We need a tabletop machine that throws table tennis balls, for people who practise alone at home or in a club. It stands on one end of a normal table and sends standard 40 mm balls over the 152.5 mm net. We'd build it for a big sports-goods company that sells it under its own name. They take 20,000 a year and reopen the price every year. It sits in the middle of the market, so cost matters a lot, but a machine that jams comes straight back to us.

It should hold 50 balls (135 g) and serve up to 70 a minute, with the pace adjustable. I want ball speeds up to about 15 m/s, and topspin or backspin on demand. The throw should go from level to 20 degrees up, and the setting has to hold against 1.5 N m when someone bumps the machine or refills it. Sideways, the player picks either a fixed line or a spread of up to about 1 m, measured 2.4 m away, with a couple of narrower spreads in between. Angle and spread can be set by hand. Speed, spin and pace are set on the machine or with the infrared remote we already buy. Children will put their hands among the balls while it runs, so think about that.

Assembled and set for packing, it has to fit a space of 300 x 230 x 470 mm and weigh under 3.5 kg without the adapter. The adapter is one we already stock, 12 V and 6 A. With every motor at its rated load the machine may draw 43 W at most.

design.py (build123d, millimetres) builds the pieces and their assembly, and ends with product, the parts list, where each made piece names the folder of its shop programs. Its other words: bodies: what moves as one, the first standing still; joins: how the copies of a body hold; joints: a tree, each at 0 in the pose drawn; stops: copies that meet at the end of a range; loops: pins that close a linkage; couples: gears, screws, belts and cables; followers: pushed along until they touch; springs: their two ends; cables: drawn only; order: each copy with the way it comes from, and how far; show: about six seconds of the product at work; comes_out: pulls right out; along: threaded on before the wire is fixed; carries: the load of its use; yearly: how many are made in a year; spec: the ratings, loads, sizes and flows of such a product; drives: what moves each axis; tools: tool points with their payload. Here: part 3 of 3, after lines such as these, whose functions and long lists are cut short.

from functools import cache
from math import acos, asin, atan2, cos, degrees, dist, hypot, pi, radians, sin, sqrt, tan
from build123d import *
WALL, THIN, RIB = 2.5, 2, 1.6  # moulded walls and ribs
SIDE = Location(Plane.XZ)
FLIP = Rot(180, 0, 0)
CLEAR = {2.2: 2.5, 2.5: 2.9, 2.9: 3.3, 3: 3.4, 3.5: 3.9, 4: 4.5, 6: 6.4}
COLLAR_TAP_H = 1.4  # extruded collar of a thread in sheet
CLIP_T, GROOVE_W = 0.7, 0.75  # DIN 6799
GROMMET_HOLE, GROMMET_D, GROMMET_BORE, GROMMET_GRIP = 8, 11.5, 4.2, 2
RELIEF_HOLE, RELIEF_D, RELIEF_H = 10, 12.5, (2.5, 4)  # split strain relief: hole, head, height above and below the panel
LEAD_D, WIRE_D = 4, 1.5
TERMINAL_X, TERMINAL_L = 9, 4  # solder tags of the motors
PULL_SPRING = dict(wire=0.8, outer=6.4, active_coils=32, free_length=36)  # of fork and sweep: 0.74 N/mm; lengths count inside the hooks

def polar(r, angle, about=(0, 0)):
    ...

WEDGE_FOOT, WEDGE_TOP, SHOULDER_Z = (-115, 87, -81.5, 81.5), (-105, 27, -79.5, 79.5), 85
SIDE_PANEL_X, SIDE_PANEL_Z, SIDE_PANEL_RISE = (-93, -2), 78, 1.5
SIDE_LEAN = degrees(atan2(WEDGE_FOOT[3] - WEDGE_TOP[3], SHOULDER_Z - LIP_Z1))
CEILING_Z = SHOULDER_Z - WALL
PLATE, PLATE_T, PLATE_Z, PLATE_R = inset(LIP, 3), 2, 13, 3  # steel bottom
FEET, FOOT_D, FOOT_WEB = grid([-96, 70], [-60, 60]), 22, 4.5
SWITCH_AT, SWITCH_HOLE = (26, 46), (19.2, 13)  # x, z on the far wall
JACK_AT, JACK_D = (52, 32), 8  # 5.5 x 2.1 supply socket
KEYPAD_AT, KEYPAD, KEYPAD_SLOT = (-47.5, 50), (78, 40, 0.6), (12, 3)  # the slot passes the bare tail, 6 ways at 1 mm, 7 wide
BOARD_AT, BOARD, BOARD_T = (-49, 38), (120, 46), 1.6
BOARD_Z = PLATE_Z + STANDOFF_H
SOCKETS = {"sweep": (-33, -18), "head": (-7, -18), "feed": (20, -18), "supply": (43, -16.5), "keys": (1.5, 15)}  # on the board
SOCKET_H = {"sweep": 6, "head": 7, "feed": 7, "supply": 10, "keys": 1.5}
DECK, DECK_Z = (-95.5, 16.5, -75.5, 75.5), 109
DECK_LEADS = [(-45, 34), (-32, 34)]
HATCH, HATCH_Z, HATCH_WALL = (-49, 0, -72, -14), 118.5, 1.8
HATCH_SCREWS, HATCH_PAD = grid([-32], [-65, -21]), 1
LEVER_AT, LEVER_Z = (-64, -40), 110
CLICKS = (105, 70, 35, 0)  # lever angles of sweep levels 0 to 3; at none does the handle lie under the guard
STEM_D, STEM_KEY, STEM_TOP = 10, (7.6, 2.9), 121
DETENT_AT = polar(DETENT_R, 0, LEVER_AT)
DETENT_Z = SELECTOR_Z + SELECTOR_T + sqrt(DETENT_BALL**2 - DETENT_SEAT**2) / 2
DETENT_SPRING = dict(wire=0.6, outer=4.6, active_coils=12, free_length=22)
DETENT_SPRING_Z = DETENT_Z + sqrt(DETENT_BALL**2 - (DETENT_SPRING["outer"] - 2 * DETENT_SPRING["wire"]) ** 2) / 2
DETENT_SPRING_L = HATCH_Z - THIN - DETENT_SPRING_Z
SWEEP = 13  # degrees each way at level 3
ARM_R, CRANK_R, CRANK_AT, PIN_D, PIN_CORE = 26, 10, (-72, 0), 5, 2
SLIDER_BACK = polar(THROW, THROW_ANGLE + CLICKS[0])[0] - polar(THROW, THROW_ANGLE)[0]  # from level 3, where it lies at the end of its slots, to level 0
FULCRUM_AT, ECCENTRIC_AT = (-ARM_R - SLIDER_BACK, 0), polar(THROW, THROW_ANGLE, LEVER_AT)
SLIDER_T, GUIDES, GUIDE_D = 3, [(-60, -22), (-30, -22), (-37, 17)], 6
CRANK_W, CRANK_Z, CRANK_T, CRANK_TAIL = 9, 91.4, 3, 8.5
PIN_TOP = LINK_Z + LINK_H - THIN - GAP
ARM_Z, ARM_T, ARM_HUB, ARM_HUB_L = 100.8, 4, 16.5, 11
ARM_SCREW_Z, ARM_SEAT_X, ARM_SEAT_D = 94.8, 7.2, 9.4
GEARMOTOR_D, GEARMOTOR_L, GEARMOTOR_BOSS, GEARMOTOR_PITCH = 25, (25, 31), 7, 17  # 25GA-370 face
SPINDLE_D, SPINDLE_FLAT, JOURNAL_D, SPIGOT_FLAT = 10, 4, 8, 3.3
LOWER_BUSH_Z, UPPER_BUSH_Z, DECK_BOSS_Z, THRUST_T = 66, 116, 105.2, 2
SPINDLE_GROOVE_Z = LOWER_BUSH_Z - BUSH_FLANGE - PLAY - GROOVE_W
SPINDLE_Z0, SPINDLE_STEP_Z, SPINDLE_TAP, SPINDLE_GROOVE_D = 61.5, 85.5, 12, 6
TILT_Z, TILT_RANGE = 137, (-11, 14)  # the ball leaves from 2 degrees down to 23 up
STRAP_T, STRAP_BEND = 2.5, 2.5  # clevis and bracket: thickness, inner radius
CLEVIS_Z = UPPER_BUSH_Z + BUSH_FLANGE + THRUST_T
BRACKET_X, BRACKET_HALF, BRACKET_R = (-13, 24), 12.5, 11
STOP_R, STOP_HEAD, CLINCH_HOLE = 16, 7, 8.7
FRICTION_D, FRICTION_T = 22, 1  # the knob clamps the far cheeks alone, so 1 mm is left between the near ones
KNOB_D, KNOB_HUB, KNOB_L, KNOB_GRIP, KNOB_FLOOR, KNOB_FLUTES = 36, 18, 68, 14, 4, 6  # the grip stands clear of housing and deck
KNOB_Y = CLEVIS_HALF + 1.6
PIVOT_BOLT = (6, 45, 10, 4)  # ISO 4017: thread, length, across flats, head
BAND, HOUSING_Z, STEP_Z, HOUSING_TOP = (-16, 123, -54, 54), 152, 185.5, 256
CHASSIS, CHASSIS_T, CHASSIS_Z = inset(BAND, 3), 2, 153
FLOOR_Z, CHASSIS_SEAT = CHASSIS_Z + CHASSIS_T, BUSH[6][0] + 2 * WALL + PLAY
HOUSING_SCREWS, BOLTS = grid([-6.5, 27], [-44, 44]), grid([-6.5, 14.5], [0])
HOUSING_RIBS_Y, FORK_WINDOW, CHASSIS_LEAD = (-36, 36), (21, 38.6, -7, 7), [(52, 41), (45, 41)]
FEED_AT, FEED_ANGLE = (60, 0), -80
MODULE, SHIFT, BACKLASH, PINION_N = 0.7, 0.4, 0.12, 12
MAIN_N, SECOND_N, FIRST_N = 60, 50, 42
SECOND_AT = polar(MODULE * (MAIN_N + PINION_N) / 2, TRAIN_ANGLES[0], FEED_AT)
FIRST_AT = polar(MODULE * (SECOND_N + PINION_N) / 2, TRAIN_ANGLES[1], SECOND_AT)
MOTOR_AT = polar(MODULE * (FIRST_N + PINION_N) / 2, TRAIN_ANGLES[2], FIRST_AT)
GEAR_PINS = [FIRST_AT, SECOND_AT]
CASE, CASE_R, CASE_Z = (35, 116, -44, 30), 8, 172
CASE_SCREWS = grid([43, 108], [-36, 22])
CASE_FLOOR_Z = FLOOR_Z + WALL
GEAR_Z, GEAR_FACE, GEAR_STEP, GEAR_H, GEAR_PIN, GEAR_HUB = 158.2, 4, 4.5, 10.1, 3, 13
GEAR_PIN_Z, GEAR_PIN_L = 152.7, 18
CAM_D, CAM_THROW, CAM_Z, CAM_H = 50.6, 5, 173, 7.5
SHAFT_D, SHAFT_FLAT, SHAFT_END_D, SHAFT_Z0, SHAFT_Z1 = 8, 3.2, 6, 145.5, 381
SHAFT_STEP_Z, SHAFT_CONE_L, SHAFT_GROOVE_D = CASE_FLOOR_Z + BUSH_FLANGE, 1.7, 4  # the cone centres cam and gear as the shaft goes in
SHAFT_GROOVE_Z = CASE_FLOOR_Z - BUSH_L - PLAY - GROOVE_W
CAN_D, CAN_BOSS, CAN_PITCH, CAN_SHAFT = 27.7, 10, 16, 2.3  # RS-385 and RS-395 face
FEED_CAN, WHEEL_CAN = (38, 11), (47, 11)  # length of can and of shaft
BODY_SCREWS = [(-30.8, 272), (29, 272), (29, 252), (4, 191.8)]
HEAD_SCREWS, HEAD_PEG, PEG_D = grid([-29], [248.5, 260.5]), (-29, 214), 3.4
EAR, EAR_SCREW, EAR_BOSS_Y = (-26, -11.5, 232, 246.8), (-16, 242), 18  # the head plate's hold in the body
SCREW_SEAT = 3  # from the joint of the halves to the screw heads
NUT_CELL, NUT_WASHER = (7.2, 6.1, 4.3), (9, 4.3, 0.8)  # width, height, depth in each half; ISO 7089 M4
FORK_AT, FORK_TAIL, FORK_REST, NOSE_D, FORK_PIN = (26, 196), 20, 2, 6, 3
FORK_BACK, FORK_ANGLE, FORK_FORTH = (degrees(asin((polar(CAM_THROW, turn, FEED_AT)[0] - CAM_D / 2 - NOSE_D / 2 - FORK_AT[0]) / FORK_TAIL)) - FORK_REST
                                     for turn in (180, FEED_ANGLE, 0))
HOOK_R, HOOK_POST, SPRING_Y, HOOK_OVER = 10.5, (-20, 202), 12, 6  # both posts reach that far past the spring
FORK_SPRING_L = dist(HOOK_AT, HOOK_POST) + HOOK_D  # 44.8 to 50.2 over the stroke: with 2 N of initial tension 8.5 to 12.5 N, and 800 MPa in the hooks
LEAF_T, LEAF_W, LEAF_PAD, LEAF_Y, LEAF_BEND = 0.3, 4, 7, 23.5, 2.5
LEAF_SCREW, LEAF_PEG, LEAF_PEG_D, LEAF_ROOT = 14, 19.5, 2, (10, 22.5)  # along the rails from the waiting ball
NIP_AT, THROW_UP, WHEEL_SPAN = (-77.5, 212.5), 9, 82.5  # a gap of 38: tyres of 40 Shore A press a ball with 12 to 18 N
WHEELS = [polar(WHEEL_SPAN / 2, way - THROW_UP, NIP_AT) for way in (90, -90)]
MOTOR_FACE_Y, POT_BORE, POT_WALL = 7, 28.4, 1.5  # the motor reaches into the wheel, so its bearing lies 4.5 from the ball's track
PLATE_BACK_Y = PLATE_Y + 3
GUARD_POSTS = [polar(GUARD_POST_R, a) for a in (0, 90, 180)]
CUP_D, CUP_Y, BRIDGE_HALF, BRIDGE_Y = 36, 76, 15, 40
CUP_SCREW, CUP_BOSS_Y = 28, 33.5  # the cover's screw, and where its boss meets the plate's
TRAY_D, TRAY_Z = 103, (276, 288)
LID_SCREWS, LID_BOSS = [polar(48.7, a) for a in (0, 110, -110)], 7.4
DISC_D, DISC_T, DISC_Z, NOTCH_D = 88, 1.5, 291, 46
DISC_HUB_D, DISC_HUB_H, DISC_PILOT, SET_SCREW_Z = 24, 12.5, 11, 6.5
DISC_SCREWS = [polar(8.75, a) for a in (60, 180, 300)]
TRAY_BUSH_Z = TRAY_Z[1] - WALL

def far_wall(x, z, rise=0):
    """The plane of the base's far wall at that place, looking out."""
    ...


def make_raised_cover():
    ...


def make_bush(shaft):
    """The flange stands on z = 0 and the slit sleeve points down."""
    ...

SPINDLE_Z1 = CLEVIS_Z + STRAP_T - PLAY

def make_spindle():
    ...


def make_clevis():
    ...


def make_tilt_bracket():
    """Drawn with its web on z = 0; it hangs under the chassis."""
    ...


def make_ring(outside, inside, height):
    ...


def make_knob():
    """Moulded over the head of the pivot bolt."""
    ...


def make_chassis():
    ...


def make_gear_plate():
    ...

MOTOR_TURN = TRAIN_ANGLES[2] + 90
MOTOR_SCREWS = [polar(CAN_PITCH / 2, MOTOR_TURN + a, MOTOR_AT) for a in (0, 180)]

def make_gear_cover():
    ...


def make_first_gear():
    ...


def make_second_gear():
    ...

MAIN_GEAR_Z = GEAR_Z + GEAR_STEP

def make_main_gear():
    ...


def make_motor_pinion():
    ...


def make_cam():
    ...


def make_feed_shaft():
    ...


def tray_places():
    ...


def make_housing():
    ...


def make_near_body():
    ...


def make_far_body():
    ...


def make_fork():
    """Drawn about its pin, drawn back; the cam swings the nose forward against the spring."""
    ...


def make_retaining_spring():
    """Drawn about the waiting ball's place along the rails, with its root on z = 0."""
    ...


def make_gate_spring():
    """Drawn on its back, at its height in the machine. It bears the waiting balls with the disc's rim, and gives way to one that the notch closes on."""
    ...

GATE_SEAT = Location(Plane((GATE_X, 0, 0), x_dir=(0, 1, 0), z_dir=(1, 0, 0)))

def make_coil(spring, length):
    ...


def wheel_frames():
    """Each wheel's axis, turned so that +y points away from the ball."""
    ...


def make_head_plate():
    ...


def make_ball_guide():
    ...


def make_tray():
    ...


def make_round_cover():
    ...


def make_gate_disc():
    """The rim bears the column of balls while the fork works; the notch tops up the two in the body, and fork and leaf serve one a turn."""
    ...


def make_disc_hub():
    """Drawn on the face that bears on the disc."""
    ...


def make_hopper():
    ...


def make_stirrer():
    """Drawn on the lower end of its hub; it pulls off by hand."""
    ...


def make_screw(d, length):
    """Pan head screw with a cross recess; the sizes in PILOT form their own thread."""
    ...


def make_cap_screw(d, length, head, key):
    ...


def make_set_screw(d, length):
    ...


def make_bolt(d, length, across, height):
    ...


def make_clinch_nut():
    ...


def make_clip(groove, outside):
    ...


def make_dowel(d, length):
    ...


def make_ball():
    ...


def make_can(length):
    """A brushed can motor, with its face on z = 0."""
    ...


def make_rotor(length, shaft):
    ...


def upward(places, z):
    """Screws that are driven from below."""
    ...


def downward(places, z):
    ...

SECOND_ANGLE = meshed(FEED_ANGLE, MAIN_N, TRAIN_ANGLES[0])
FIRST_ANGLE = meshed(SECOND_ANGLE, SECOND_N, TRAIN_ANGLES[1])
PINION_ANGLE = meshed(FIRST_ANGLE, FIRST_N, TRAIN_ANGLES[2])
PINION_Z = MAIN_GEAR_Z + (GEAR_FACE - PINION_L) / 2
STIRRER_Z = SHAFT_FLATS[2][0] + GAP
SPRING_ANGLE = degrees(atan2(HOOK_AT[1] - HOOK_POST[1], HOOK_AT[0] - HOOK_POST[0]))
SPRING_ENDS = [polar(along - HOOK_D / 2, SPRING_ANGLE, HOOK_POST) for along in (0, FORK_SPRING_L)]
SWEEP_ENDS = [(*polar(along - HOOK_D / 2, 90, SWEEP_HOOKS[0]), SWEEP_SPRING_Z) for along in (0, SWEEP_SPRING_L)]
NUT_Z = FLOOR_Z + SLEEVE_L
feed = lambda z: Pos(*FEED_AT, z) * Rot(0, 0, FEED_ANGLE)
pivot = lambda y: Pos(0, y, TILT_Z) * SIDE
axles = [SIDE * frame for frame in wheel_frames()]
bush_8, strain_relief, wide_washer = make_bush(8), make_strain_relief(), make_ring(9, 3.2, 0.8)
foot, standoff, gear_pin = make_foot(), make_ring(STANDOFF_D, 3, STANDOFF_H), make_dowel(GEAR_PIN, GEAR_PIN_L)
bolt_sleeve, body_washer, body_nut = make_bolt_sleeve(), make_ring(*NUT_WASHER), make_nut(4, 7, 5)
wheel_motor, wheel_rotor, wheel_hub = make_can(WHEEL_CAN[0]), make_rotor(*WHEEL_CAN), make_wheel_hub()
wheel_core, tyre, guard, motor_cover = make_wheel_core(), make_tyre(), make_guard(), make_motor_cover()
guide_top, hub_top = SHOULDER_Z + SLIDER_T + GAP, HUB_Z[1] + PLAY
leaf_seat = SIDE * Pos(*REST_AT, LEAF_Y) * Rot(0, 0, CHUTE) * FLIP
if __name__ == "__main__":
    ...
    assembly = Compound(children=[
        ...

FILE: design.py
        Pos(*LEVER_AT, STEM_TOP + WALL) * make_screw(2.9, 9.5),  # Lever screw-1
        Pos(*DETENT_AT, DETENT_Z) * make_ball(),  # Detent ball-1
        Pos(*DETENT_AT, DETENT_SPRING_Z) * make_coil(DETENT_SPRING, DETENT_SPRING_L),  # Detent spring-1
        make_raised_cover(),  # Raised cover-1
        *[at * make_screw(2.9, 9.5) for at in upward(HATCH_SCREWS, DECK_Z - WALL - HATCH_PAD)],  # Raised cover screw
        Pos(0, 0, CLEVIS_Z - THRUST_T) * make_ring(20, 10.5, THRUST_T),  # Thrust washer-1
        make_spindle(),  # Spindle-1
        Pos(0, 0, SPINDLE_GROOVE_Z + GROOVE_W - CLIP_T) * make_clip(SPINDLE_GROOVE_D, 12),  # Spindle clip-1
        Pos(0, 0, CLEVIS_Z) * make_clevis(),  # Clevis-1
        Pos(0, 0, CLEVIS_Z + STRAP_T) * make_ring(10, 5.3, 1),  # Spindle washer-1
        Pos(0, 0, CLEVIS_Z + STRAP_T + 1) * make_cap_screw(5, 12, 8.5, 4),  # Spindle screw-1
        pivot(BRACKET_HALF - STRAP_T) * make_clinch_nut(),  # Clinch nut-1
        pivot(BRACKET_HALF + FRICTION_T) * make_ring(FRICTION_D, CLEAR[6], FRICTION_T),  # Friction washer-1
        pivot(KNOB_Y) * make_ring(12, 6.4, 1.6),  # Knob washer-1
        pivot(KNOB_Y) * FLIP * make_knob(),  # Knob-1
        pivot(KNOB_Y + KNOB_FLOOR) * FLIP * make_bolt(*PIVOT_BOLT),  # Pivot bolt-1
        Pos(0, 0, CHASSIS_Z) * FLIP * make_tilt_bracket(),  # Tilt bracket-1
        pivot(-BRACKET_HALF) * Pos(STOP_R, 0) * make_cap_screw(4, 5, STOP_HEAD, 3),  # Stop screw-1
        *[at * make_screw(4, 45) for at in upward(BOLTS, CHASSIS_Z - STRAP_T)],  # Body bolt
        Pos(0, 0, CHASSIS_Z) * make_chassis(),  # Chassis-1
        make_gear_plate(),  # Gear plate-1
        Pos(*FEED_AT, CASE_FLOOR_Z) * make_bush(6),  # Foot bush-1
        *[at * gear_pin for at in downward(GEAR_PINS, GEAR_PIN_Z)],  # Gear pin
        Pos(*FIRST_AT, GEAR_Z) * Rot(0, 0, FIRST_ANGLE) * make_first_gear(),  # First gear-1
        Pos(*SECOND_AT, GEAR_Z) * Rot(0, 0, SECOND_ANGLE) * make_second_gear(),  # Second gear-1
        feed(MAIN_GEAR_Z) * make_main_gear(),  # Main gear-1
        make_gear_cover(),  # Gear cover-1
        *[at * make_screw(2.9, 13) for at in upward(CASE_SCREWS, CHASSIS_Z)],  # Gear case screw
        Pos(*MOTOR_AT, CASE_Z) * Rot(0, 0, MOTOR_TURN) * FLIP * make_can(FEED_CAN[0]),  # Feed motor-1
        Pos(*MOTOR_AT, CASE_Z) * FLIP * make_rotor(*FEED_CAN),  # Feed rotor-1
        *[at * make_screw(2.5, 5) for at in upward(MOTOR_SCREWS, CASE_Z - WALL)],  # Feed motor screw
        Pos(*MOTOR_AT, PINION_Z) * Rot(0, 0, PINION_ANGLE) * make_motor_pinion(),  # Motor pinion-1
        feed(CAM_Z) * make_cam(),  # Cam-1
        feed(0) * make_feed_shaft(),  # Feed shaft-1
        Pos(*FEED_AT, SHAFT_GROOVE_Z + GROOVE_W - CLIP_T) * make_clip(SHAFT_GROOVE_D, 9),  # Feed shaft clip-1
        make_housing(),  # Drive housing-1
        *[at * make_screw(3.5, 13) for at in upward(HOUSING_SCREWS, CHASSIS_Z)],  # Housing screw
        SIDE * make_near_body(),  # Near body-1
        SIDE * make_far_body(),  # Far body-1
        *[SIDE * at * make_screw(2.9, 13) for at in upward(BODY_SCREWS, -SCREW_SEAT)],  # Body screw
        *[at * bolt_sleeve for at in downward(BOLTS, FLOOR_Z)],  # Bolt sleeve
        *[at * body_washer for at in downward(BOLTS, NUT_Z)],  # Body washer
        *[at * Rot(0, 0, 90) * body_nut for at in downward(BOLTS, NUT_Z + NUT_WASHER[2])],  # Body nut
        GATE_SEAT * make_gate_spring(),  # Gate spring-1
        SIDE * Pos(*FORK_AT, -15) * make_dowel(FORK_PIN, 30),  # Fork pin-1
        SIDE * Pos(*FORK_AT) * Rot(0, 0, FORK_ANGLE) * make_fork(),  # Feed fork-1
        SIDE * Pos(*SPRING_ENDS[0], -SPRING_Y) * Rot(0, 0, SPRING_ANGLE) * Rot(0, 90, 0) * make_coil(PULL_SPRING, FORK_SPRING_L),  # Fork spring-1
        leaf_seat * make_retaining_spring(),  # Retaining spring-1
        leaf_seat * Pos(LEAF_SCREW, 0, LEAF_T) * make_screw(2.2, 6.5),  # Leaf screw-1
        SIDE * make_head_plate(),  # Head plate-1
        SIDE * make_ball_guide(),  # Ball guide-1
        *[SIDE * at * make_screw(2.9, 13) for at in upward(HEAD_SCREWS, -PLATE_BACK_Y - WALL)],  # Head screw
        SIDE * Pos(*EAR_SCREW, -PLATE_BACK_Y - WALL) * FLIP * make_screw(2.9, 9.5),  # Ear screw-1
        *[axle * Pos(0, 0, -MOTOR_FACE_Y) * wheel_motor for axle in axles],  # Wheel motor
        *[axle * Pos(0, 0, -MOTOR_FACE_Y) * wheel_rotor for axle in axles],  # Wheel rotor
        *[axle * Pos(x, 0, WALL - MOTOR_FACE_Y) * make_screw(2.5, 5) for axle in axles for x in (-CAN_PITCH / 2, CAN_PITCH / 2)],  # Wheel motor screw
        *[axle * wheel_hub for axle in axles],  # Wheel hub
        *[axle * wheel_core for axle in axles],  # Wheel core
        *[axle * tyre for axle in axles],  # Tyre
        *[axle * Pos(0, 0, hub_top) * wide_washer for axle in axles],  # Wheel washer
        *[axle * Pos(0, 0, hub_top + 0.8) * make_screw(3, 8) for axle in axles],  # Wheel screw
        *[axle * guard for axle in axles],  # Guard
        *[axle * at * make_screw(2.2, 9.5) for axle in axles for at in upward(GUARD_POSTS, -PLATE_BACK_Y)],  # Guard screw
        *[axle * Pos(0, 0, -PLATE_BACK_Y) * Rot(0, 180, 0) * motor_cover for axle in axles],  # Motor cover

        *[axle * Pos(0, -CUP_SCREW, -CUP_BOSS_Y - THIN) * FLIP * make_screw(2.9, 9.5) for axle in axles],  # Motor cover screw
        Pos(*FEED_AT) * make_tray(),  # Tray-1
        Pos(*FEED_AT, TRAY_BUSH_Z) * bush_8,  # Small bush-2
        *[at * make_screw(2.9, 9.5) for at in downward(tray_places(), HOUSING_TOP + WALL)],  # Tray screw
        feed(DISC_Z) * make_gate_disc(),  # Gate disc-1
        feed(DISC_Z + DISC_T) * make_disc_hub(),  # Disc hub-1
        *[feed(0) * at * make_screw(3, 6) for at in upward(DISC_SCREWS, DISC_Z)],  # Disc screw
        feed(DISC_Z + DISC_T + SET_SCREW_Z) * Pos(SHAFT_FLAT + 8, 0) * Rot(0, 90, 0) * make_set_screw(4, 8),  # Set screw-1
        Pos(*FEED_AT) * make_round_cover(),  # Round cover-1
        *[Pos(*FEED_AT) * at * make_screw(2.2, 9.5) for at in downward(LID_SCREWS, TRAY_Z[1] + WALL)],  # Round cover screw
        make_hopper(),  # Hopper-1
        feed(STIRRER_Z) * make_stirrer(),  # Stirrer-1
    ])


# ================================================================ product
BLACK, GREY, WHITE, BRIGHT = "black plastic", "#8c928a plastic", "white plastic", "zinc steel"
ACETAL, TURNING_STEEL = "acetal (POM)", "free-cutting steel 11SMnPb30"
X, Y, Z = [1, 0, 0], [0, 1, 0], [0, 0, 1]
FRONT, NEAR, DOWN = [-1, 0, 0], [0, -1, 0], [0, 0, -1]
FAR_WALL = [0, *polar(1, SIDE_LEAN)]
MADE = {
    "Base": ("ABS", BLACK), "Bottom plate": ("galvanised steel DX51D", BRIGHT), "Board": ("FR4", "green plastic"),
    "Deck": ("ABS", BLACK), "Raised cover": ("ABS", BLACK), "Lever": ("ABS", "#c4c7c0 plastic"),
    "Selector": (ACETAL, WHITE), "Slider": ("PA6", WHITE), "Crank": ("zinc", "zinc"), "Link": (ACETAL, WHITE), "Sweep arm": ("PA6", WHITE),
    "Detent spring": ("spring steel", "steel"), "Sweep spring": ("spring steel", "steel"),
    "Foot bush": (ACETAL, WHITE), "Small bush": (ACETAL, WHITE), "Large bush": (ACETAL, BLACK),
    "Spindle": (TURNING_STEEL, BRIGHT), "Clevis": ("steel DC01", "black paint"), "Tilt bracket": ("steel DC01", "black paint"),
    "Bolt sleeve": ("mild steel S235", BRIGHT), "Knob": ("PA6-GF30", BLACK), "Chassis": ("galvanised steel DX51D", BRIGHT),
    "Gear plate": ("ABS", BLACK), "Gear cover": ("ABS", BLACK), "Motor pinion": ("brass C360", "brass"),
    "First gear": (ACETAL, WHITE), "Second gear": ("PA6", "#e8e0c8 plastic"), "Main gear": (ACETAL, WHITE), "Cam": ("PA6", "#e8e0c8 plastic"),
    "Feed shaft": (TURNING_STEEL, "chrome"), "Drive housing": ("ABS", "#e2ea20 plastic"),
    "Near body": ("ABS", BLACK), "Far body": ("ABS", BLACK), "Feed fork": (ACETAL, WHITE), "Gate spring": (ACETAL, BLACK),
    "Fork spring": ("spring steel", "steel"), "Retaining spring": ("stainless spring steel 301", "stainless steel"),
    "Head plate": ("ABS", GREY), "Ball guide": ("ABS", GREY), "Motor cover": ("ABS", GREY), "Guard": ("PC", "clear"),
    "Wheel hub": ("brass C360", "chrome"), "Wheel core": ("PA6", "#6e7470 plastic"), "Tyre": ("rubber NR", "#a8aa88 rubber"),
    "Tray": ("ABS", BLACK), "Gate disc": ("stainless steel 430", "stainless steel"), "Disc hub": ("aluminium 6061-T6", "aluminium"),
    "Round cover": ("PC", "clear"), "Hopper": ("PC", "#521c0e plastic"), "Stirrer": ("TPU", "black rubber"),
}
STANDARD = {
    "TAPPING 2.2x6.5": ["Leaf screw"],
    "TAPPING 2.2x9.5": ["Guard screw", "Round cover screw"],
    "TAPPING 2.9x9.5": ["Guide screw", "Lever screw", "Raised cover screw", "Motor cover screw", "Tray screw", "Ear screw"],
    "TAPPING 2.9x13": ["Deck screw", "Gear case screw", "Body screw", "Head screw"],
    "TAPPING 3.5x13": ["Plate screw", "Housing screw"],
    "ISO7045 M3x6": ["Board screw"], "ISO7045 M3x8": ["Foot screw"], "ISO7045 M4x45": ["Body bolt"], "ISO4017 M6x45": ["Pivot bolt"],
    "ISO10511 M4": ["Body nut"], "ISO4035 M8x1": ["Socket nut"], "CLINCH M6": ["Clinch nut"], "STANDOFF M3x8": ["Standoff"],
    "ISO7089 M4": ["Body washer"], "ISO7089 M5": ["Spindle washer"], "ISO7089 M6": ["Knob washer"], "ISO7089 M10": ["Thrust washer"],
    "DIN6799 4": ["Feed shaft clip"], "DIN6799 6": ["Spindle clip"], "ISO2338 3x18": ["Gear pin"], "ISO2338 3x30": ["Fork pin"],
    "BALL 5": ["Detent ball"], "SWITCH rocker": ["Power switch"], "JACK 5.5x2.1": ["Supply socket"],
}
LOCKED = {  # screws that turn or shake are bought with a nylon patch on the thread
    "ISO7045 M2.5x5": ["Feed motor screw", "Wheel motor screw"], "ISO7045 M3x6": ["Sweep motor screw", "Disc screw"],
    "ISO7045 M3x8": ["Wheel screw"], "ISO7045 M3x10": ["Arm screw"],
    "ISO4762 M4x5": ["Stop screw"], "ISO4762 M5x12": ["Spindle screw"], "ISO4026 M3x6": ["Crank screw"], "ISO4026 M4x8": ["Set screw"],
}


def thread(d, pitch, start, end):
    return {"male": False, "d": d, "pitch": pitch, "from": list(start), "to": list(end)}


def face_threads(d, pitch, span, depth):
    return [thread(d, pitch, (x, 0, 0), (x, 0, -depth)) for x in (-span / 2, span / 2)]


def unit(name, material, finish, grams, **more):
    return {"bought": name, "material": material, "finish": finish, "grams": grams, **more}


SWEEP_MOTOR = "DC gear motor 25GA-370 12 V 2 W, 280:1, 20 rpm, 0.4 N m"
FEED_MOTOR = "DC motor RS-385 12 V 5 W, 6000 rpm under load, with suppression capacitors"
WHEEL_MOTOR = "DC motor RS-395 12 V 14 W, 13000 rpm, with suppression capacitors and thermal protector"
WIDE_WASHER = unit("washer ISO 7093 M3, 3.2 x 9 x 0.8", "steel", BRIGHT, 0.3)
pieces = {name: {"folder": name.lower().replace(" ", "_"), "material": material, "finish": finish} for name, (material, finish) in MADE.items()}
pieces |= {name: {"bought": size} for size, names in STANDARD.items() for name in names}
pieces |= {name: {"bought": f"{size} with locking patch"} for size, names in LOCKED.items() for name in names}
pieces |= {
    "Sweep motor": unit(SWEEP_MOTOR, "steel", BRIGHT, 96, threads=face_threads(3, 0.5, GEARMOTOR_PITCH, 5)),
    "Sweep motor shaft": unit(SWEEP_MOTOR, "steel", "steel", 2),
    "Feed motor": unit(FEED_MOTOR, "steel", BRIGHT, 68, threads=face_threads(2.5, 0.45, CAN_PITCH, 4)),
    "Feed rotor": unit(FEED_MOTOR, "steel", "steel", 1.6),
    "Wheel motor": unit(WHEEL_MOTOR, "steel", BRIGHT, 93, threads=face_threads(2.5, 0.45, CAN_PITCH, 4)),
    "Wheel rotor": unit(WHEEL_MOTOR, "steel", "steel", 2),
    "Foot": unit("screw-on rubber foot 22 x 13 with a moulded-in washer", "rubber", "black rubber", 4.5),
    "Grommet": unit("rubber grommet for an 8 mm hole in 2 mm", "rubber", "black rubber", 0.4),
    "Strain relief": unit("split snap-in strain relief for a 4 mm lead and a 10 mm hole in 2 mm", "PA6", BLACK, 0.6),
    "Keypad": unit("self-adhesive membrane keypad, 7 keys, with a 6-way flat tail at 1 mm pitch", "PET", BLACK, 4),
    "Friction washer": unit("self-adhesive fibre friction washer 6.4 x 22 x 1", "fibre", "#5a2a20 plastic", 0.5),
    "Cable tie": unit("cable tie 2.5 x 100, cut short", "PA6", BLACK, 0.1),
    "Guide washer": WIDE_WASHER,
    "Arm washer": WIDE_WASHER,
    "Wheel washer": WIDE_WASHER,
}
for name in ("Retaining spring", "Gate spring"):  # each stands free until a ball bends it aside
    pieces[name]["flexible"] = True
pieces["Bottom plate"]["threads"] = [thread(3, 0.5, (*at, 0), (*at, PLATE_T + COLLAR_TAP_H)) for at in FEET]
pieces["Spindle"]["threads"] = [thread(5, 0.8, (0, 0, SPINDLE_Z1), (0, 0, SPINDLE_Z1 - SPINDLE_TAP)),
                                thread(3, 0.5, (SPINDLE_FLAT, 0, ARM_SCREW_Z), (-SPINDLE_D / 2, 0, ARM_SCREW_Z))]


def all_of(name, count):
    return [f"{name}-{k + 1}" for k in range(count)]


def one(*names):
    return [f"{name}-1" for name in names]


def put(copies, way=None, travel=30, **more):
    step = {"put": [copies] if isinstance(copies, str) else copies, **more}
    return step | {"from": way, "travel": travel} if way else step


def group(name, *steps):
    return {"group": name, "steps": list(steps)}


def hinge(name, on, moves, at, axis, **more):
    return {"name": name, "type": "hinge", "on": on, "moves": moves, "at": list(at), "axis": axis, **more}


def upright(at, y=0):
    """A place (x, z) of a crosswise piece, in the machine."""
    return [at[0], y, at[1]]


def wheel_parts(k):
    return [f"{name}-{k}" for name in ("Wheel rotor", "Wheel hub", "Wheel core", "Tyre", "Wheel washer", "Wheel screw")]


def socket(name):
    """The top of that socket on the board."""
    return [BOARD_AT[0] + SOCKETS[name][0], BOARD_AT[1] + SOCKETS[name][1], BOARD_Z + BOARD_T + SOCKET_H[name]]


def behind_far_wall(at, depth, across=0):
    return list(far_wall(*at).from_local_coords((across, 0, -depth)))


def wheel_wire(k, pole):
    """From the grommet in the wire channel, past the screw boss and the can, to one terminal of a wheel motor."""
    local = lambda across, along, y: list((SIDE * wheel_frames()[k] * Pos(pole * across, along, -y)).position)
    outward = [b - a for a, b in zip(local(0, 0, 0), local(0, 1, 0))]
    end = MOTOR_FACE_Y + WHEEL_CAN[0] + TERMINAL_L
    return [["upper works", local(0.8, 0.8 - WHEEL_SPAN / 2, HEAD_LEAD_END_Y), NEAR], ["upper works", local(7.5, -CUP_SCREW, PLATE_BACK_Y + 4), outward],
            ["upper works", local(5, -14, BRIDGE_Y - 1), Y], ["upper works", local(5, -14, end - 4), Y], ["upper works", local(TERMINAL_X, 0, end), outward]]


def feed_wire(pole):
    """From the end of the feed lead's sheath down to one terminal of the feed motor."""
    return [["upper works", FEED_LEAD_END, NEAR], ["upper works", [*polar(pole * TERMINAL_X, MOTOR_TURN, MOTOR_AT), CASE_Z + FEED_CAN[0] + TERMINAL_L], DOWN]]


def sweep_wire(pole):
    """From its socket on the board round the sweep motor to one of its terminals."""
    x, y, z = socket("sweep")
    return [["base", [x + pole, y, z], Z], ["base", [CRANK_AT[0] - 20 + pole, 10, z + 2], NEAR],
            ["base", [CRANK_AT[0], pole * TERMINAL_X, CEILING_Z - sum(GEARMOTOR_L) - TERMINAL_L], X]]


def through_deck(at):
    """Up through the base's window and the strain relief."""
    return [["base", [*at, z], Z] for z in (SHOULDER_Z - 10, DECK_Z - GROMMET_GRIP - RELIEF_H[1], DECK_Z + RELIEF_H[0])]


def wire(pole, through):
    return {"d": WIRE_D, "finish": "red plastic" if pole > 0 else "black plastic", "through": through}


POLES = (1, -1)
HEAD_LEAD_END_Y = BRIDGE_Y - 8
FEED_LEAD_END = [MOTOR_AT[0], MOTOR_AT[1] + 20, 236]
FEED_SIDE = [*all_of("Body bolt", 2), *all_of("Gear pin", 2), *all_of("Gear case screw", 4), *all_of("Feed motor screw", 2), *all_of("Housing screw", 4),
             *one("Tilt bracket", "Clinch nut", "Friction washer", "Stop screw", "Chassis", "Gear plate", "Foot bush", "Gear cover", "Feed motor"),
             *one("Drive housing", "Tray", "Round cover", "Hopper"), *all_of("Bolt sleeve", 2),
             "Strain relief-3", "Small bush-2", *all_of("Tray screw", 2), *all_of("Round cover screw", 3)]
HEAD_SIDE = [*one("Near body", "Far body", "Fork pin", "Fork spring", "Gate spring", "Retaining spring", "Leaf screw", "Head plate", "Ball guide", "Grommet", "Cable tie"),
             *all_of("Body screw", 4), *all_of("Body washer", 2), *all_of("Body nut", 2),
             *all_of("Head screw", 2), "Ear screw-1", *all_of("Wheel motor", 2), *all_of("Wheel motor screw", 4),
             *all_of("Guard", 2), *all_of("Guard screw", 6), *all_of("Motor cover", 2), *all_of("Motor cover screw", 2)]
WIDEST, SLACKED = {"selector": CLICKS[-1]}, {"knob": 120}
SET_SCREW_WAY = [*polar(1, FEED_ANGLE), 0]

product = {
    "name": "Tabletop two-wheel table tennis ball launcher",
    "yearly": 20000,
    "pieces": pieces,
    "bodies": {
        "base": ["Base-1"],
        "selector": one("Selector", "Lever", "Lever screw"),
        "detent ball": one("Detent ball"),
        "slider": one("Slider"),
        "crank": one("Crank", "Crank screw", "Sweep motor shaft"),
        "link": one("Link"),
        "spindle": one("Spindle", "Sweep arm", "Arm washer", "Arm screw", "Spindle clip", "Clevis", "Spindle washer", "Spindle screw", "Knob washer"),
        "knob": one("Knob", "Pivot bolt"),
        "upper works": FEED_SIDE + HEAD_SIDE,
        "feed shaft": [*one("Feed shaft", "Feed shaft clip", "Main gear", "Cam", "Gate disc", "Disc hub", "Set screw", "Stirrer"), *all_of("Disc screw", 3)],
        "second gear": one("Second gear"),
        "first gear": one("First gear"),
        "feed rotor": one("Feed rotor", "Motor pinion"),
        "fork": one("Feed fork"),
        "upper wheel": wheel_parts(1),
        "lower wheel": wheel_parts(2),
    },
    "joins": [  # the clinch nut and the standoffs are self-clinching
        ["Small bush-1", "Base-1", "snap"], ["Large bush-1", "Deck-1", "snap"], ["Foot bush-1", "Gear plate-1", "snap"], ["Small bush-2", "Tray-1", "snap"],
        ["Power switch-1", "Base-1", "snap"], ["Keypad-1", "Base-1", "glue"],
        ["Strain relief-1", "Deck-1", "snap"], ["Strain relief-2", "Deck-1", "snap"], ["Strain relief-3", "Chassis-1", "snap"],
        ["Friction washer-1", "Tilt bracket-1", "glue"], ["Stirrer-1", "Feed shaft-1", "press"],
        ["Clinch nut-1", "Tilt bracket-1", "press"], ["Knob-1", "Pivot bolt-1", "overmould"], ["Motor pinion-1", "Feed rotor-1", "press"],
        ["Fork pin-1", "Far body-1", "press"], ["Hopper-1", "Near body-1", "snap"], ["Hopper-1", "Far body-1", "snap"],
        *[[standoff, "Bottom plate-1", "press"] for standoff in all_of("Standoff", 4)],
        *[[pin, "Gear plate-1", "press"] for pin in all_of("Gear pin", 2)],
        *[[f"Wheel hub-{k}", f"Wheel rotor-{k}", "press"] for k in (1, 2)],
        *[[f"Tyre-{k}", f"Wheel core-{k}", "overmould"] for k in (1, 2)],  # vulcanised onto a primed core
    ],
    "joints": [
        hinge("selector", "base", "selector", (*LEVER_AT, LEVER_Z), Z, range=[CLICKS[-1], CLICKS[0]], holds_by=["Detent ball-1", "Selector-1"]),
        {"name": "detent", "type": "slide", "on": "base", "moves": "detent ball", "at": [*DETENT_AT, DETENT_Z], "axis": Z, "range": [0, 1]},
        {"name": "slider", "type": "slide", "on": "base", "moves": "slider", "at": [*GUIDES[0], SHOULDER_Z], "axis": X, "range": [0, SLIDER_BACK]},
        hinge("sweep crank", "base", "crank", (*CRANK_AT, CRANK_Z), Z, after=WIDEST),
        hinge("sweep", "base", "spindle", (0, 0, UPPER_BUSH_Z), Z, range=[-SWEEP, SWEEP], after=WIDEST),
        hinge("link", "spindle", "link", (-ARM_R, 0, ARM_Z), Z),
        hinge("elevation", "spindle", "upper works", (0, 0, TILT_Z), Y, range=list(TILT_RANGE), after=SLACKED, holds_by=["Friction washer-1", "Clevis-1"]),
        {"name": "knob", "type": "screw", "on": "upper works", "moves": "knob", "at": [0, KNOB_Y, TILT_Z], "axis": Y, "pitch": 1, "range": [0, 35 * 360], "comes_out": True},
        hinge("feed", "upper works", "feed shaft", (*FEED_AT, TRAY_BUSH_Z), Z),
        hinge("second gear", "upper works", "second gear", (*SECOND_AT, GEAR_Z), Z),
        hinge("first gear", "upper works", "first gear", (*FIRST_AT, GEAR_Z), Z),
        hinge("feed rotor", "upper works", "feed rotor", (*MOTOR_AT, CASE_Z), Z),
        hinge("fork", "upper works", "fork", upright(FORK_AT), NEAR, range=[FORK_BACK - FORK_ANGLE - 1, FORK_FORTH - FORK_ANGLE + 1]),
        hinge("upper wheel", "upper works", "upper wheel", upright(WHEELS[0]), Y),
        hinge("lower wheel", "upper works", "lower wheel", upright(WHEELS[1]), NEAR),
    ],
    "stops": [
        *[{"joint": "selector", "at": end, "between": ["Selector-1", "Deck-1"]} for end in (CLICKS[0], CLICKS[-1])],
        *[{"joint": "elevation", "at": end, "between": ["Stop screw-1", "Clevis-1"]} for end in TILT_RANGE],
    ],
    "loops": [
        {"between": ["slider", "selector"], "type": "slot", "at": [*ECCENTRIC_AT, SHOULDER_Z + SLIDER_T / 2], "axis": Z, "along": Y},
        {"between": ["link", "slider"], "type": "slot", "at": [*FULCRUM_AT, PIN_TOP - 1.5], "axis": Z, "along": X},
        {"between": ["link", "crank"], "type": "slot", "at": [*polar(CRANK_R, 180, CRANK_AT), PIN_TOP - 1.5], "axis": Z, "along": X},
    ],
    "couples": [  # 72.9 to 1 in all, so 6000 rpm gives 82 balls a minute
        {"follows": "second gear", "drive": "feed", "ratio": -MAIN_N / PINION_N, "between": ["Second gear-1", "Main gear-1"]},
        {"follows": "first gear", "drive": "second gear", "ratio": -SECOND_N / PINION_N, "between": ["First gear-1", "Second gear-1"]},
        {"follows": "feed rotor", "drive": "first gear", "ratio": -FIRST_N / PINION_N, "between": ["Motor pinion-1", "First gear-1"]},
    ],
    "followers": [
        {"joint": "fork", "between": ["Feed fork-1", "Cam-1"], "toward": 1},
        {"joint": "detent", "between": ["Detent ball-1", "Selector-1"], "toward": -1},
    ],
    "springs": [
        {"copy": "Detent spring-1", "from": ["base", [*DETENT_AT, HATCH_Z - THIN]], "to": ["detent ball", [*DETENT_AT, DETENT_SPRING_Z]]},
        {"copy": "Sweep spring-1", "from": ["spindle", list(SWEEP_ENDS[0])], "to": ["base", list(SWEEP_ENDS[1])]},
        {"copy": "Fork spring-1", "from": ["upper works", upright(SPRING_ENDS[0], SPRING_Y)], "to": ["fork", upright(SPRING_ENDS[1], SPRING_Y)]},
    ],
    "drives": [  # each peak is what the motor gives at its driver's current limit
        {"joint": "sweep crank", "by": ["Sweep motor-1", "Sweep motor shaft-1"], "rated": 0.4, "peak": 0.9, "speed": 120, "brake": False},
        {"joint": "feed", "by": ["Feed motor-1", "Feed rotor-1"], "rated": 0.3, "peak": 1.2, "speed": 480, "brake": False},
        {"joint": "upper wheel", "by": ["Wheel motor-1", "Wheel rotor-1"], "rated": 0.009, "peak": 0.014, "speed": 72000, "brake": False},
        {"joint": "lower wheel", "by": ["Wheel motor-2", "Wheel rotor-2"], "rated": 0.009, "peak": 0.014, "speed": 72000, "brake": False},
    ],
    # The payload is the 50 balls in the hopper; it is stated at the nip, where they leave
    "tools": [{"on": "Head plate-1", "at": upright(NIP_AT), "payload_kg": 0.135}],
    "carries": [{"on": ["Hopper-1"], "newtons": 1.4}],
    # Rails: 12 V, 6 A from the external adapter, through socket, rocker switch and resettable fuse; 5 V, 50 mA from the board's regulator.
    # Each motor has a DRV8870 bridge, which chops at a limit set by its shunt; the controller reads all four shunts and stops on a jam.
    # Upper and lower wheel motor, 1.45 A each at rated torque, limit 2 A (6 W in a stalled motor): U4 and U5, socket J2, four-core head lead.
    # Feed motor, 0.4 A, limit 1.4 A, reversible: U6, socket J3, two-core feed lead. Sweep motor, 0.2 A, limit 0.45 A: U7, socket J4.
    # In all 1.8 A in play at full speed, 3.55 A with every motor at rated torque and 5.9 A with every motor at its limit.
    # Keypad: its flat tail goes into the FFC socket J5. The infrared receiver for the remote sits on the board. The rocker switch cuts all drives.
    # The controller's program (soft start, speeds, stall cut-out) is not part of this design.
    "cables": [
        {"d": LEAD_D, "finish": "black rubber", "through": [
            ["base", socket("head"), Z], *through_deck(DECK_LEADS[0]),
            ["upper works", [-40, 70, 165], Z], ["upper works", [-54, 74, 210], FRONT],
            ["upper works", upright(NIP_AT, BRIDGE_Y + 4), NEAR], ["upper works", upright(NIP_AT, HEAD_LEAD_END_Y), NEAR]]},
        *[wire(pole, wheel_wire(k, pole)) for k in (0, 1) for pole in POLES],
        {"d": LEAD_D, "finish": "black rubber", "through": [
            ["base", socket("feed"), Z], *through_deck(DECK_LEADS[1]),
            ["base", [-20, 36, 122], X], ["spindle", [2, 38, 117], X], ["upper works", [36, 34, 120], X],
            ["upper works", [*CHASSIS_LEAD[0], CHASSIS_Z - RELIEF_H[0]], Z], ["upper works", [*CHASSIS_LEAD[0], STEP_Z + 10], Z],
            ["upper works", FEED_LEAD_END, NEAR]]},
        *[wire(pole, feed_wire(pole)) for pole in POLES],
        *[wire(pole, sweep_wire(pole)) for pole in POLES],
        {"d": 2, "finish": "red plastic", "through": [["base", behind_far_wall(JACK_AT, 13, 1.5), NEAR], ["base", behind_far_wall(SWITCH_AT, 17, -3.5), Y]]},
        {"d": 2, "finish": "red plastic", "through": [["base", behind_far_wall(SWITCH_AT, 17, 3.5), NEAR], ["base", socket("supply"), DOWN]]},
        {"d": 2, "finish": "black plastic", "through": [["base", behind_far_wall(JACK_AT, 13, -1.5), NEAR], ["base", [22, 22, 44], FRONT], ["base", socket("supply"), DOWN]]},
        {"d": 0.4, "finish": "black plastic", "through": [["base", behind_far_wall(KEYPAD_AT, -SIDE_PANEL_RISE), NEAR], ["base", [KEYPAD_AT[0], 70, 38], DOWN],
                                                          ["base", socket("keys"), NEAR]]},
    ],
    "order": [
        put("Base-1"),
        put(["Small bush-1"], DOWN, 70), put(one("Sweep motor", "Sweep motor shaft"), DOWN, 90), put(all_of("Sweep motor screw", 2), Z),
        put(one("Power switch", "Supply socket"), FAR_WALL), put("Socket nut-1", [-v for v in FAR_WALL], 15), put("Keypad-1", FAR_WALL),
        put("Crank-1", Z), put("Crank screw-1", X, 15), put("Slider-1", Z), put(all_of("Guide washer", 3), Z), put(all_of("Guide screw", 3), Z), put("Link-1", Z),
        group("spindle", put("Spindle-1"), put("Sweep arm-1", DOWN, 50), put("Arm washer-1", X, 15), put("Arm screw-1", X, 15)),
        put("Sweep spring-1", Z), put("@spindle", Z, 50), put("Spindle clip-1", path=[[-10, 0, 0], [0, 0, -60]]),
        group("deck", put("Deck-1"), put("Large bush-1", Z), put("Selector-1", DOWN, 40), put("Lever-1", Z), put("Lever screw-1", Z),
              put("Detent ball-1", Z), put("Detent spring-1", Z), put("Raised cover-1", Z), put(all_of("Raised cover screw", 2), DOWN)),
        put("@deck", Z, 45), put(all_of("Deck screw", 4), DOWN, 90), put("Thrust washer-1", Z),
        put("Clevis-1", Z), put("Spindle washer-1", Z), put("Spindle screw-1", Z, 40),
        group("gear cover", put("Gear cover-1"), put(one("Feed motor", "Feed rotor"), Z), put(all_of("Feed motor screw", 2), DOWN), put("Motor pinion-1", DOWN)),
        # Tyres and knob are moulded on in a tool
        group("upper wheel", put("Wheel core-1"), put("Tyre-1", in_place="poured")),
        group("lower wheel", put("Wheel core-2"), put("Tyre-2", in_place="poured")),
        group("head", put("Head plate-1"), put([*all_of("Wheel motor", 2), *all_of("Wheel rotor", 2)], Y, 40), put(all_of("Wheel motor screw", 4), NEAR),
              put(all_of("Wheel hub", 2), NEAR), put("@upper wheel", NEAR), put("@lower wheel", NEAR),
              put(all_of("Wheel washer", 2), NEAR), put(all_of("Wheel screw", 2), NEAR),
              put(all_of("Guard", 2), NEAR, 50), put(all_of("Guard screw", 6), Y), put("Motor cover-1", Y, 50), put("Motor cover-2", Y, 50),
              put(all_of("Motor cover screw", 2), Y, 50), put("Grommet-1", Y), put("Cable tie-1", in_place="tied")),  # both go on the lead before the covers shut round them
        group("near body", put("Near body-1"), put("Retaining spring-1", Y, 40), put("Leaf screw-1", Y, 40)),
        group("ball body", put("Far body-1"), put("Fork pin-1", NEAR), put("Feed fork-1", NEAR, 40), put("Fork spring-1", NEAR, 40),
              put(all_of("Body washer", 2), NEAR), put(all_of("Body nut", 2), NEAR), put("Gate spring-1", NEAR, 40),
              put("@head", NEAR, 110), put("Ear screw-1", Y), put("Ball guide-1", NEAR, 60), put(all_of("Head screw", 2), Y),
              put("@near body", NEAR, 40), put(all_of("Body screw", 4), Y, 45)),
        group("gate", put("Disc hub-1"), put("Gate disc-1", DOWN), put(all_of("Disc screw", 3), DOWN)),
        group("bracket", put("Tilt bracket-1"), put("Clinch nut-1", path=[[0, -6, 0], [0, 0, -30]]), put("Friction washer-1", Y)),
        group("upper works", put("Chassis-1"), put("Gear plate-1", Z), put(["Foot bush-1", *all_of("Gear pin", 2)], Z),
              put("Second gear-1", Z), put("First gear-1", Z), put("Main gear-1", Z), put("@gear cover", Z), put(all_of("Gear case screw", 4), DOWN),
              put("Strain relief-3", DOWN), put("Cam-1", Z), put("Drive housing-1", Z, 110), put(all_of("Housing screw", 4), DOWN),
              put(all_of("Bolt sleeve", 2), Z, 40), put("@ball body", Z, 120), put("@bracket", DOWN), put(all_of("Body bolt", 2), DOWN, 70),
              put("Tray-1", Z, 80), put("Small bush-2", Z, 60), put(all_of("Tray screw", 2), Z, 50),
              put("@gate", path=[[0, 0, 1], [20, 0, 0], [0, 0, 50]]), put("Feed shaft-1", Z, 180), put("Feed shaft clip-1", X, 15),
              put("Set screw-1", SET_SCREW_WAY, 60), put("Round cover-1", Z, 110), put(all_of("Round cover screw", 3), Z)),
        put("@upper works", Z, 40), put("Stop screw-1", NEAR),
        group("knob", put("Pivot bolt-1"), put("Knob-1", Y), put("Knob washer-1", NEAR, 50)),
        put("@knob", Y, 60),
        put(all_of("Strain relief", 2), Z, 12),  # both finished leads first go plug foremost through the deck's slot, and come out the same way
        group("bottom", put("Bottom plate-1"), put(all_of("Standoff", 4), DOWN), put("Board-1", Z), put(all_of("Board screw", 4), Z),
              put(all_of("Foot", 4), DOWN), put(all_of("Foot screw", 4), DOWN)),
        put("@bottom", DOWN), put(all_of("Plate screw", 4), DOWN),
        put("Hopper-1", Z, 90), put("Stirrer-1", Z, 75),
    ],
    "show": [
        {"move": {"selector": CLICKS[1], "sweep crank": 0}, "seconds": 0.4},
        {"move": WIDEST | {"sweep crank": 0}, "seconds": 0.4},
        {"move": SLACKED, "seconds": 0.4},
        {"move": {"elevation": -8}, "seconds": 0.4},
        {"move": {"elevation": 9}, "seconds": 0.6},
        {"move": {"knob": 0}, "seconds": 0.4},
        {"move": {"upper wheel": 1080, "lower wheel": 720}, "seconds": 0.6},
        {"move": WIDEST | {"sweep crank": 360, "feed": 1080, "upper wheel": 9000, "lower wheel": 6120}, "seconds": 3.5, "steady": True},
    ],
    "spec": {"grams": 2760, "size": [270, 202, 440], "volts": 12, "watts": 43,
             "loads": [{"joint": "elevation", "newton_metres": 1.5}, {"joint": "feed", "newton_metres": 0.3}]},
}
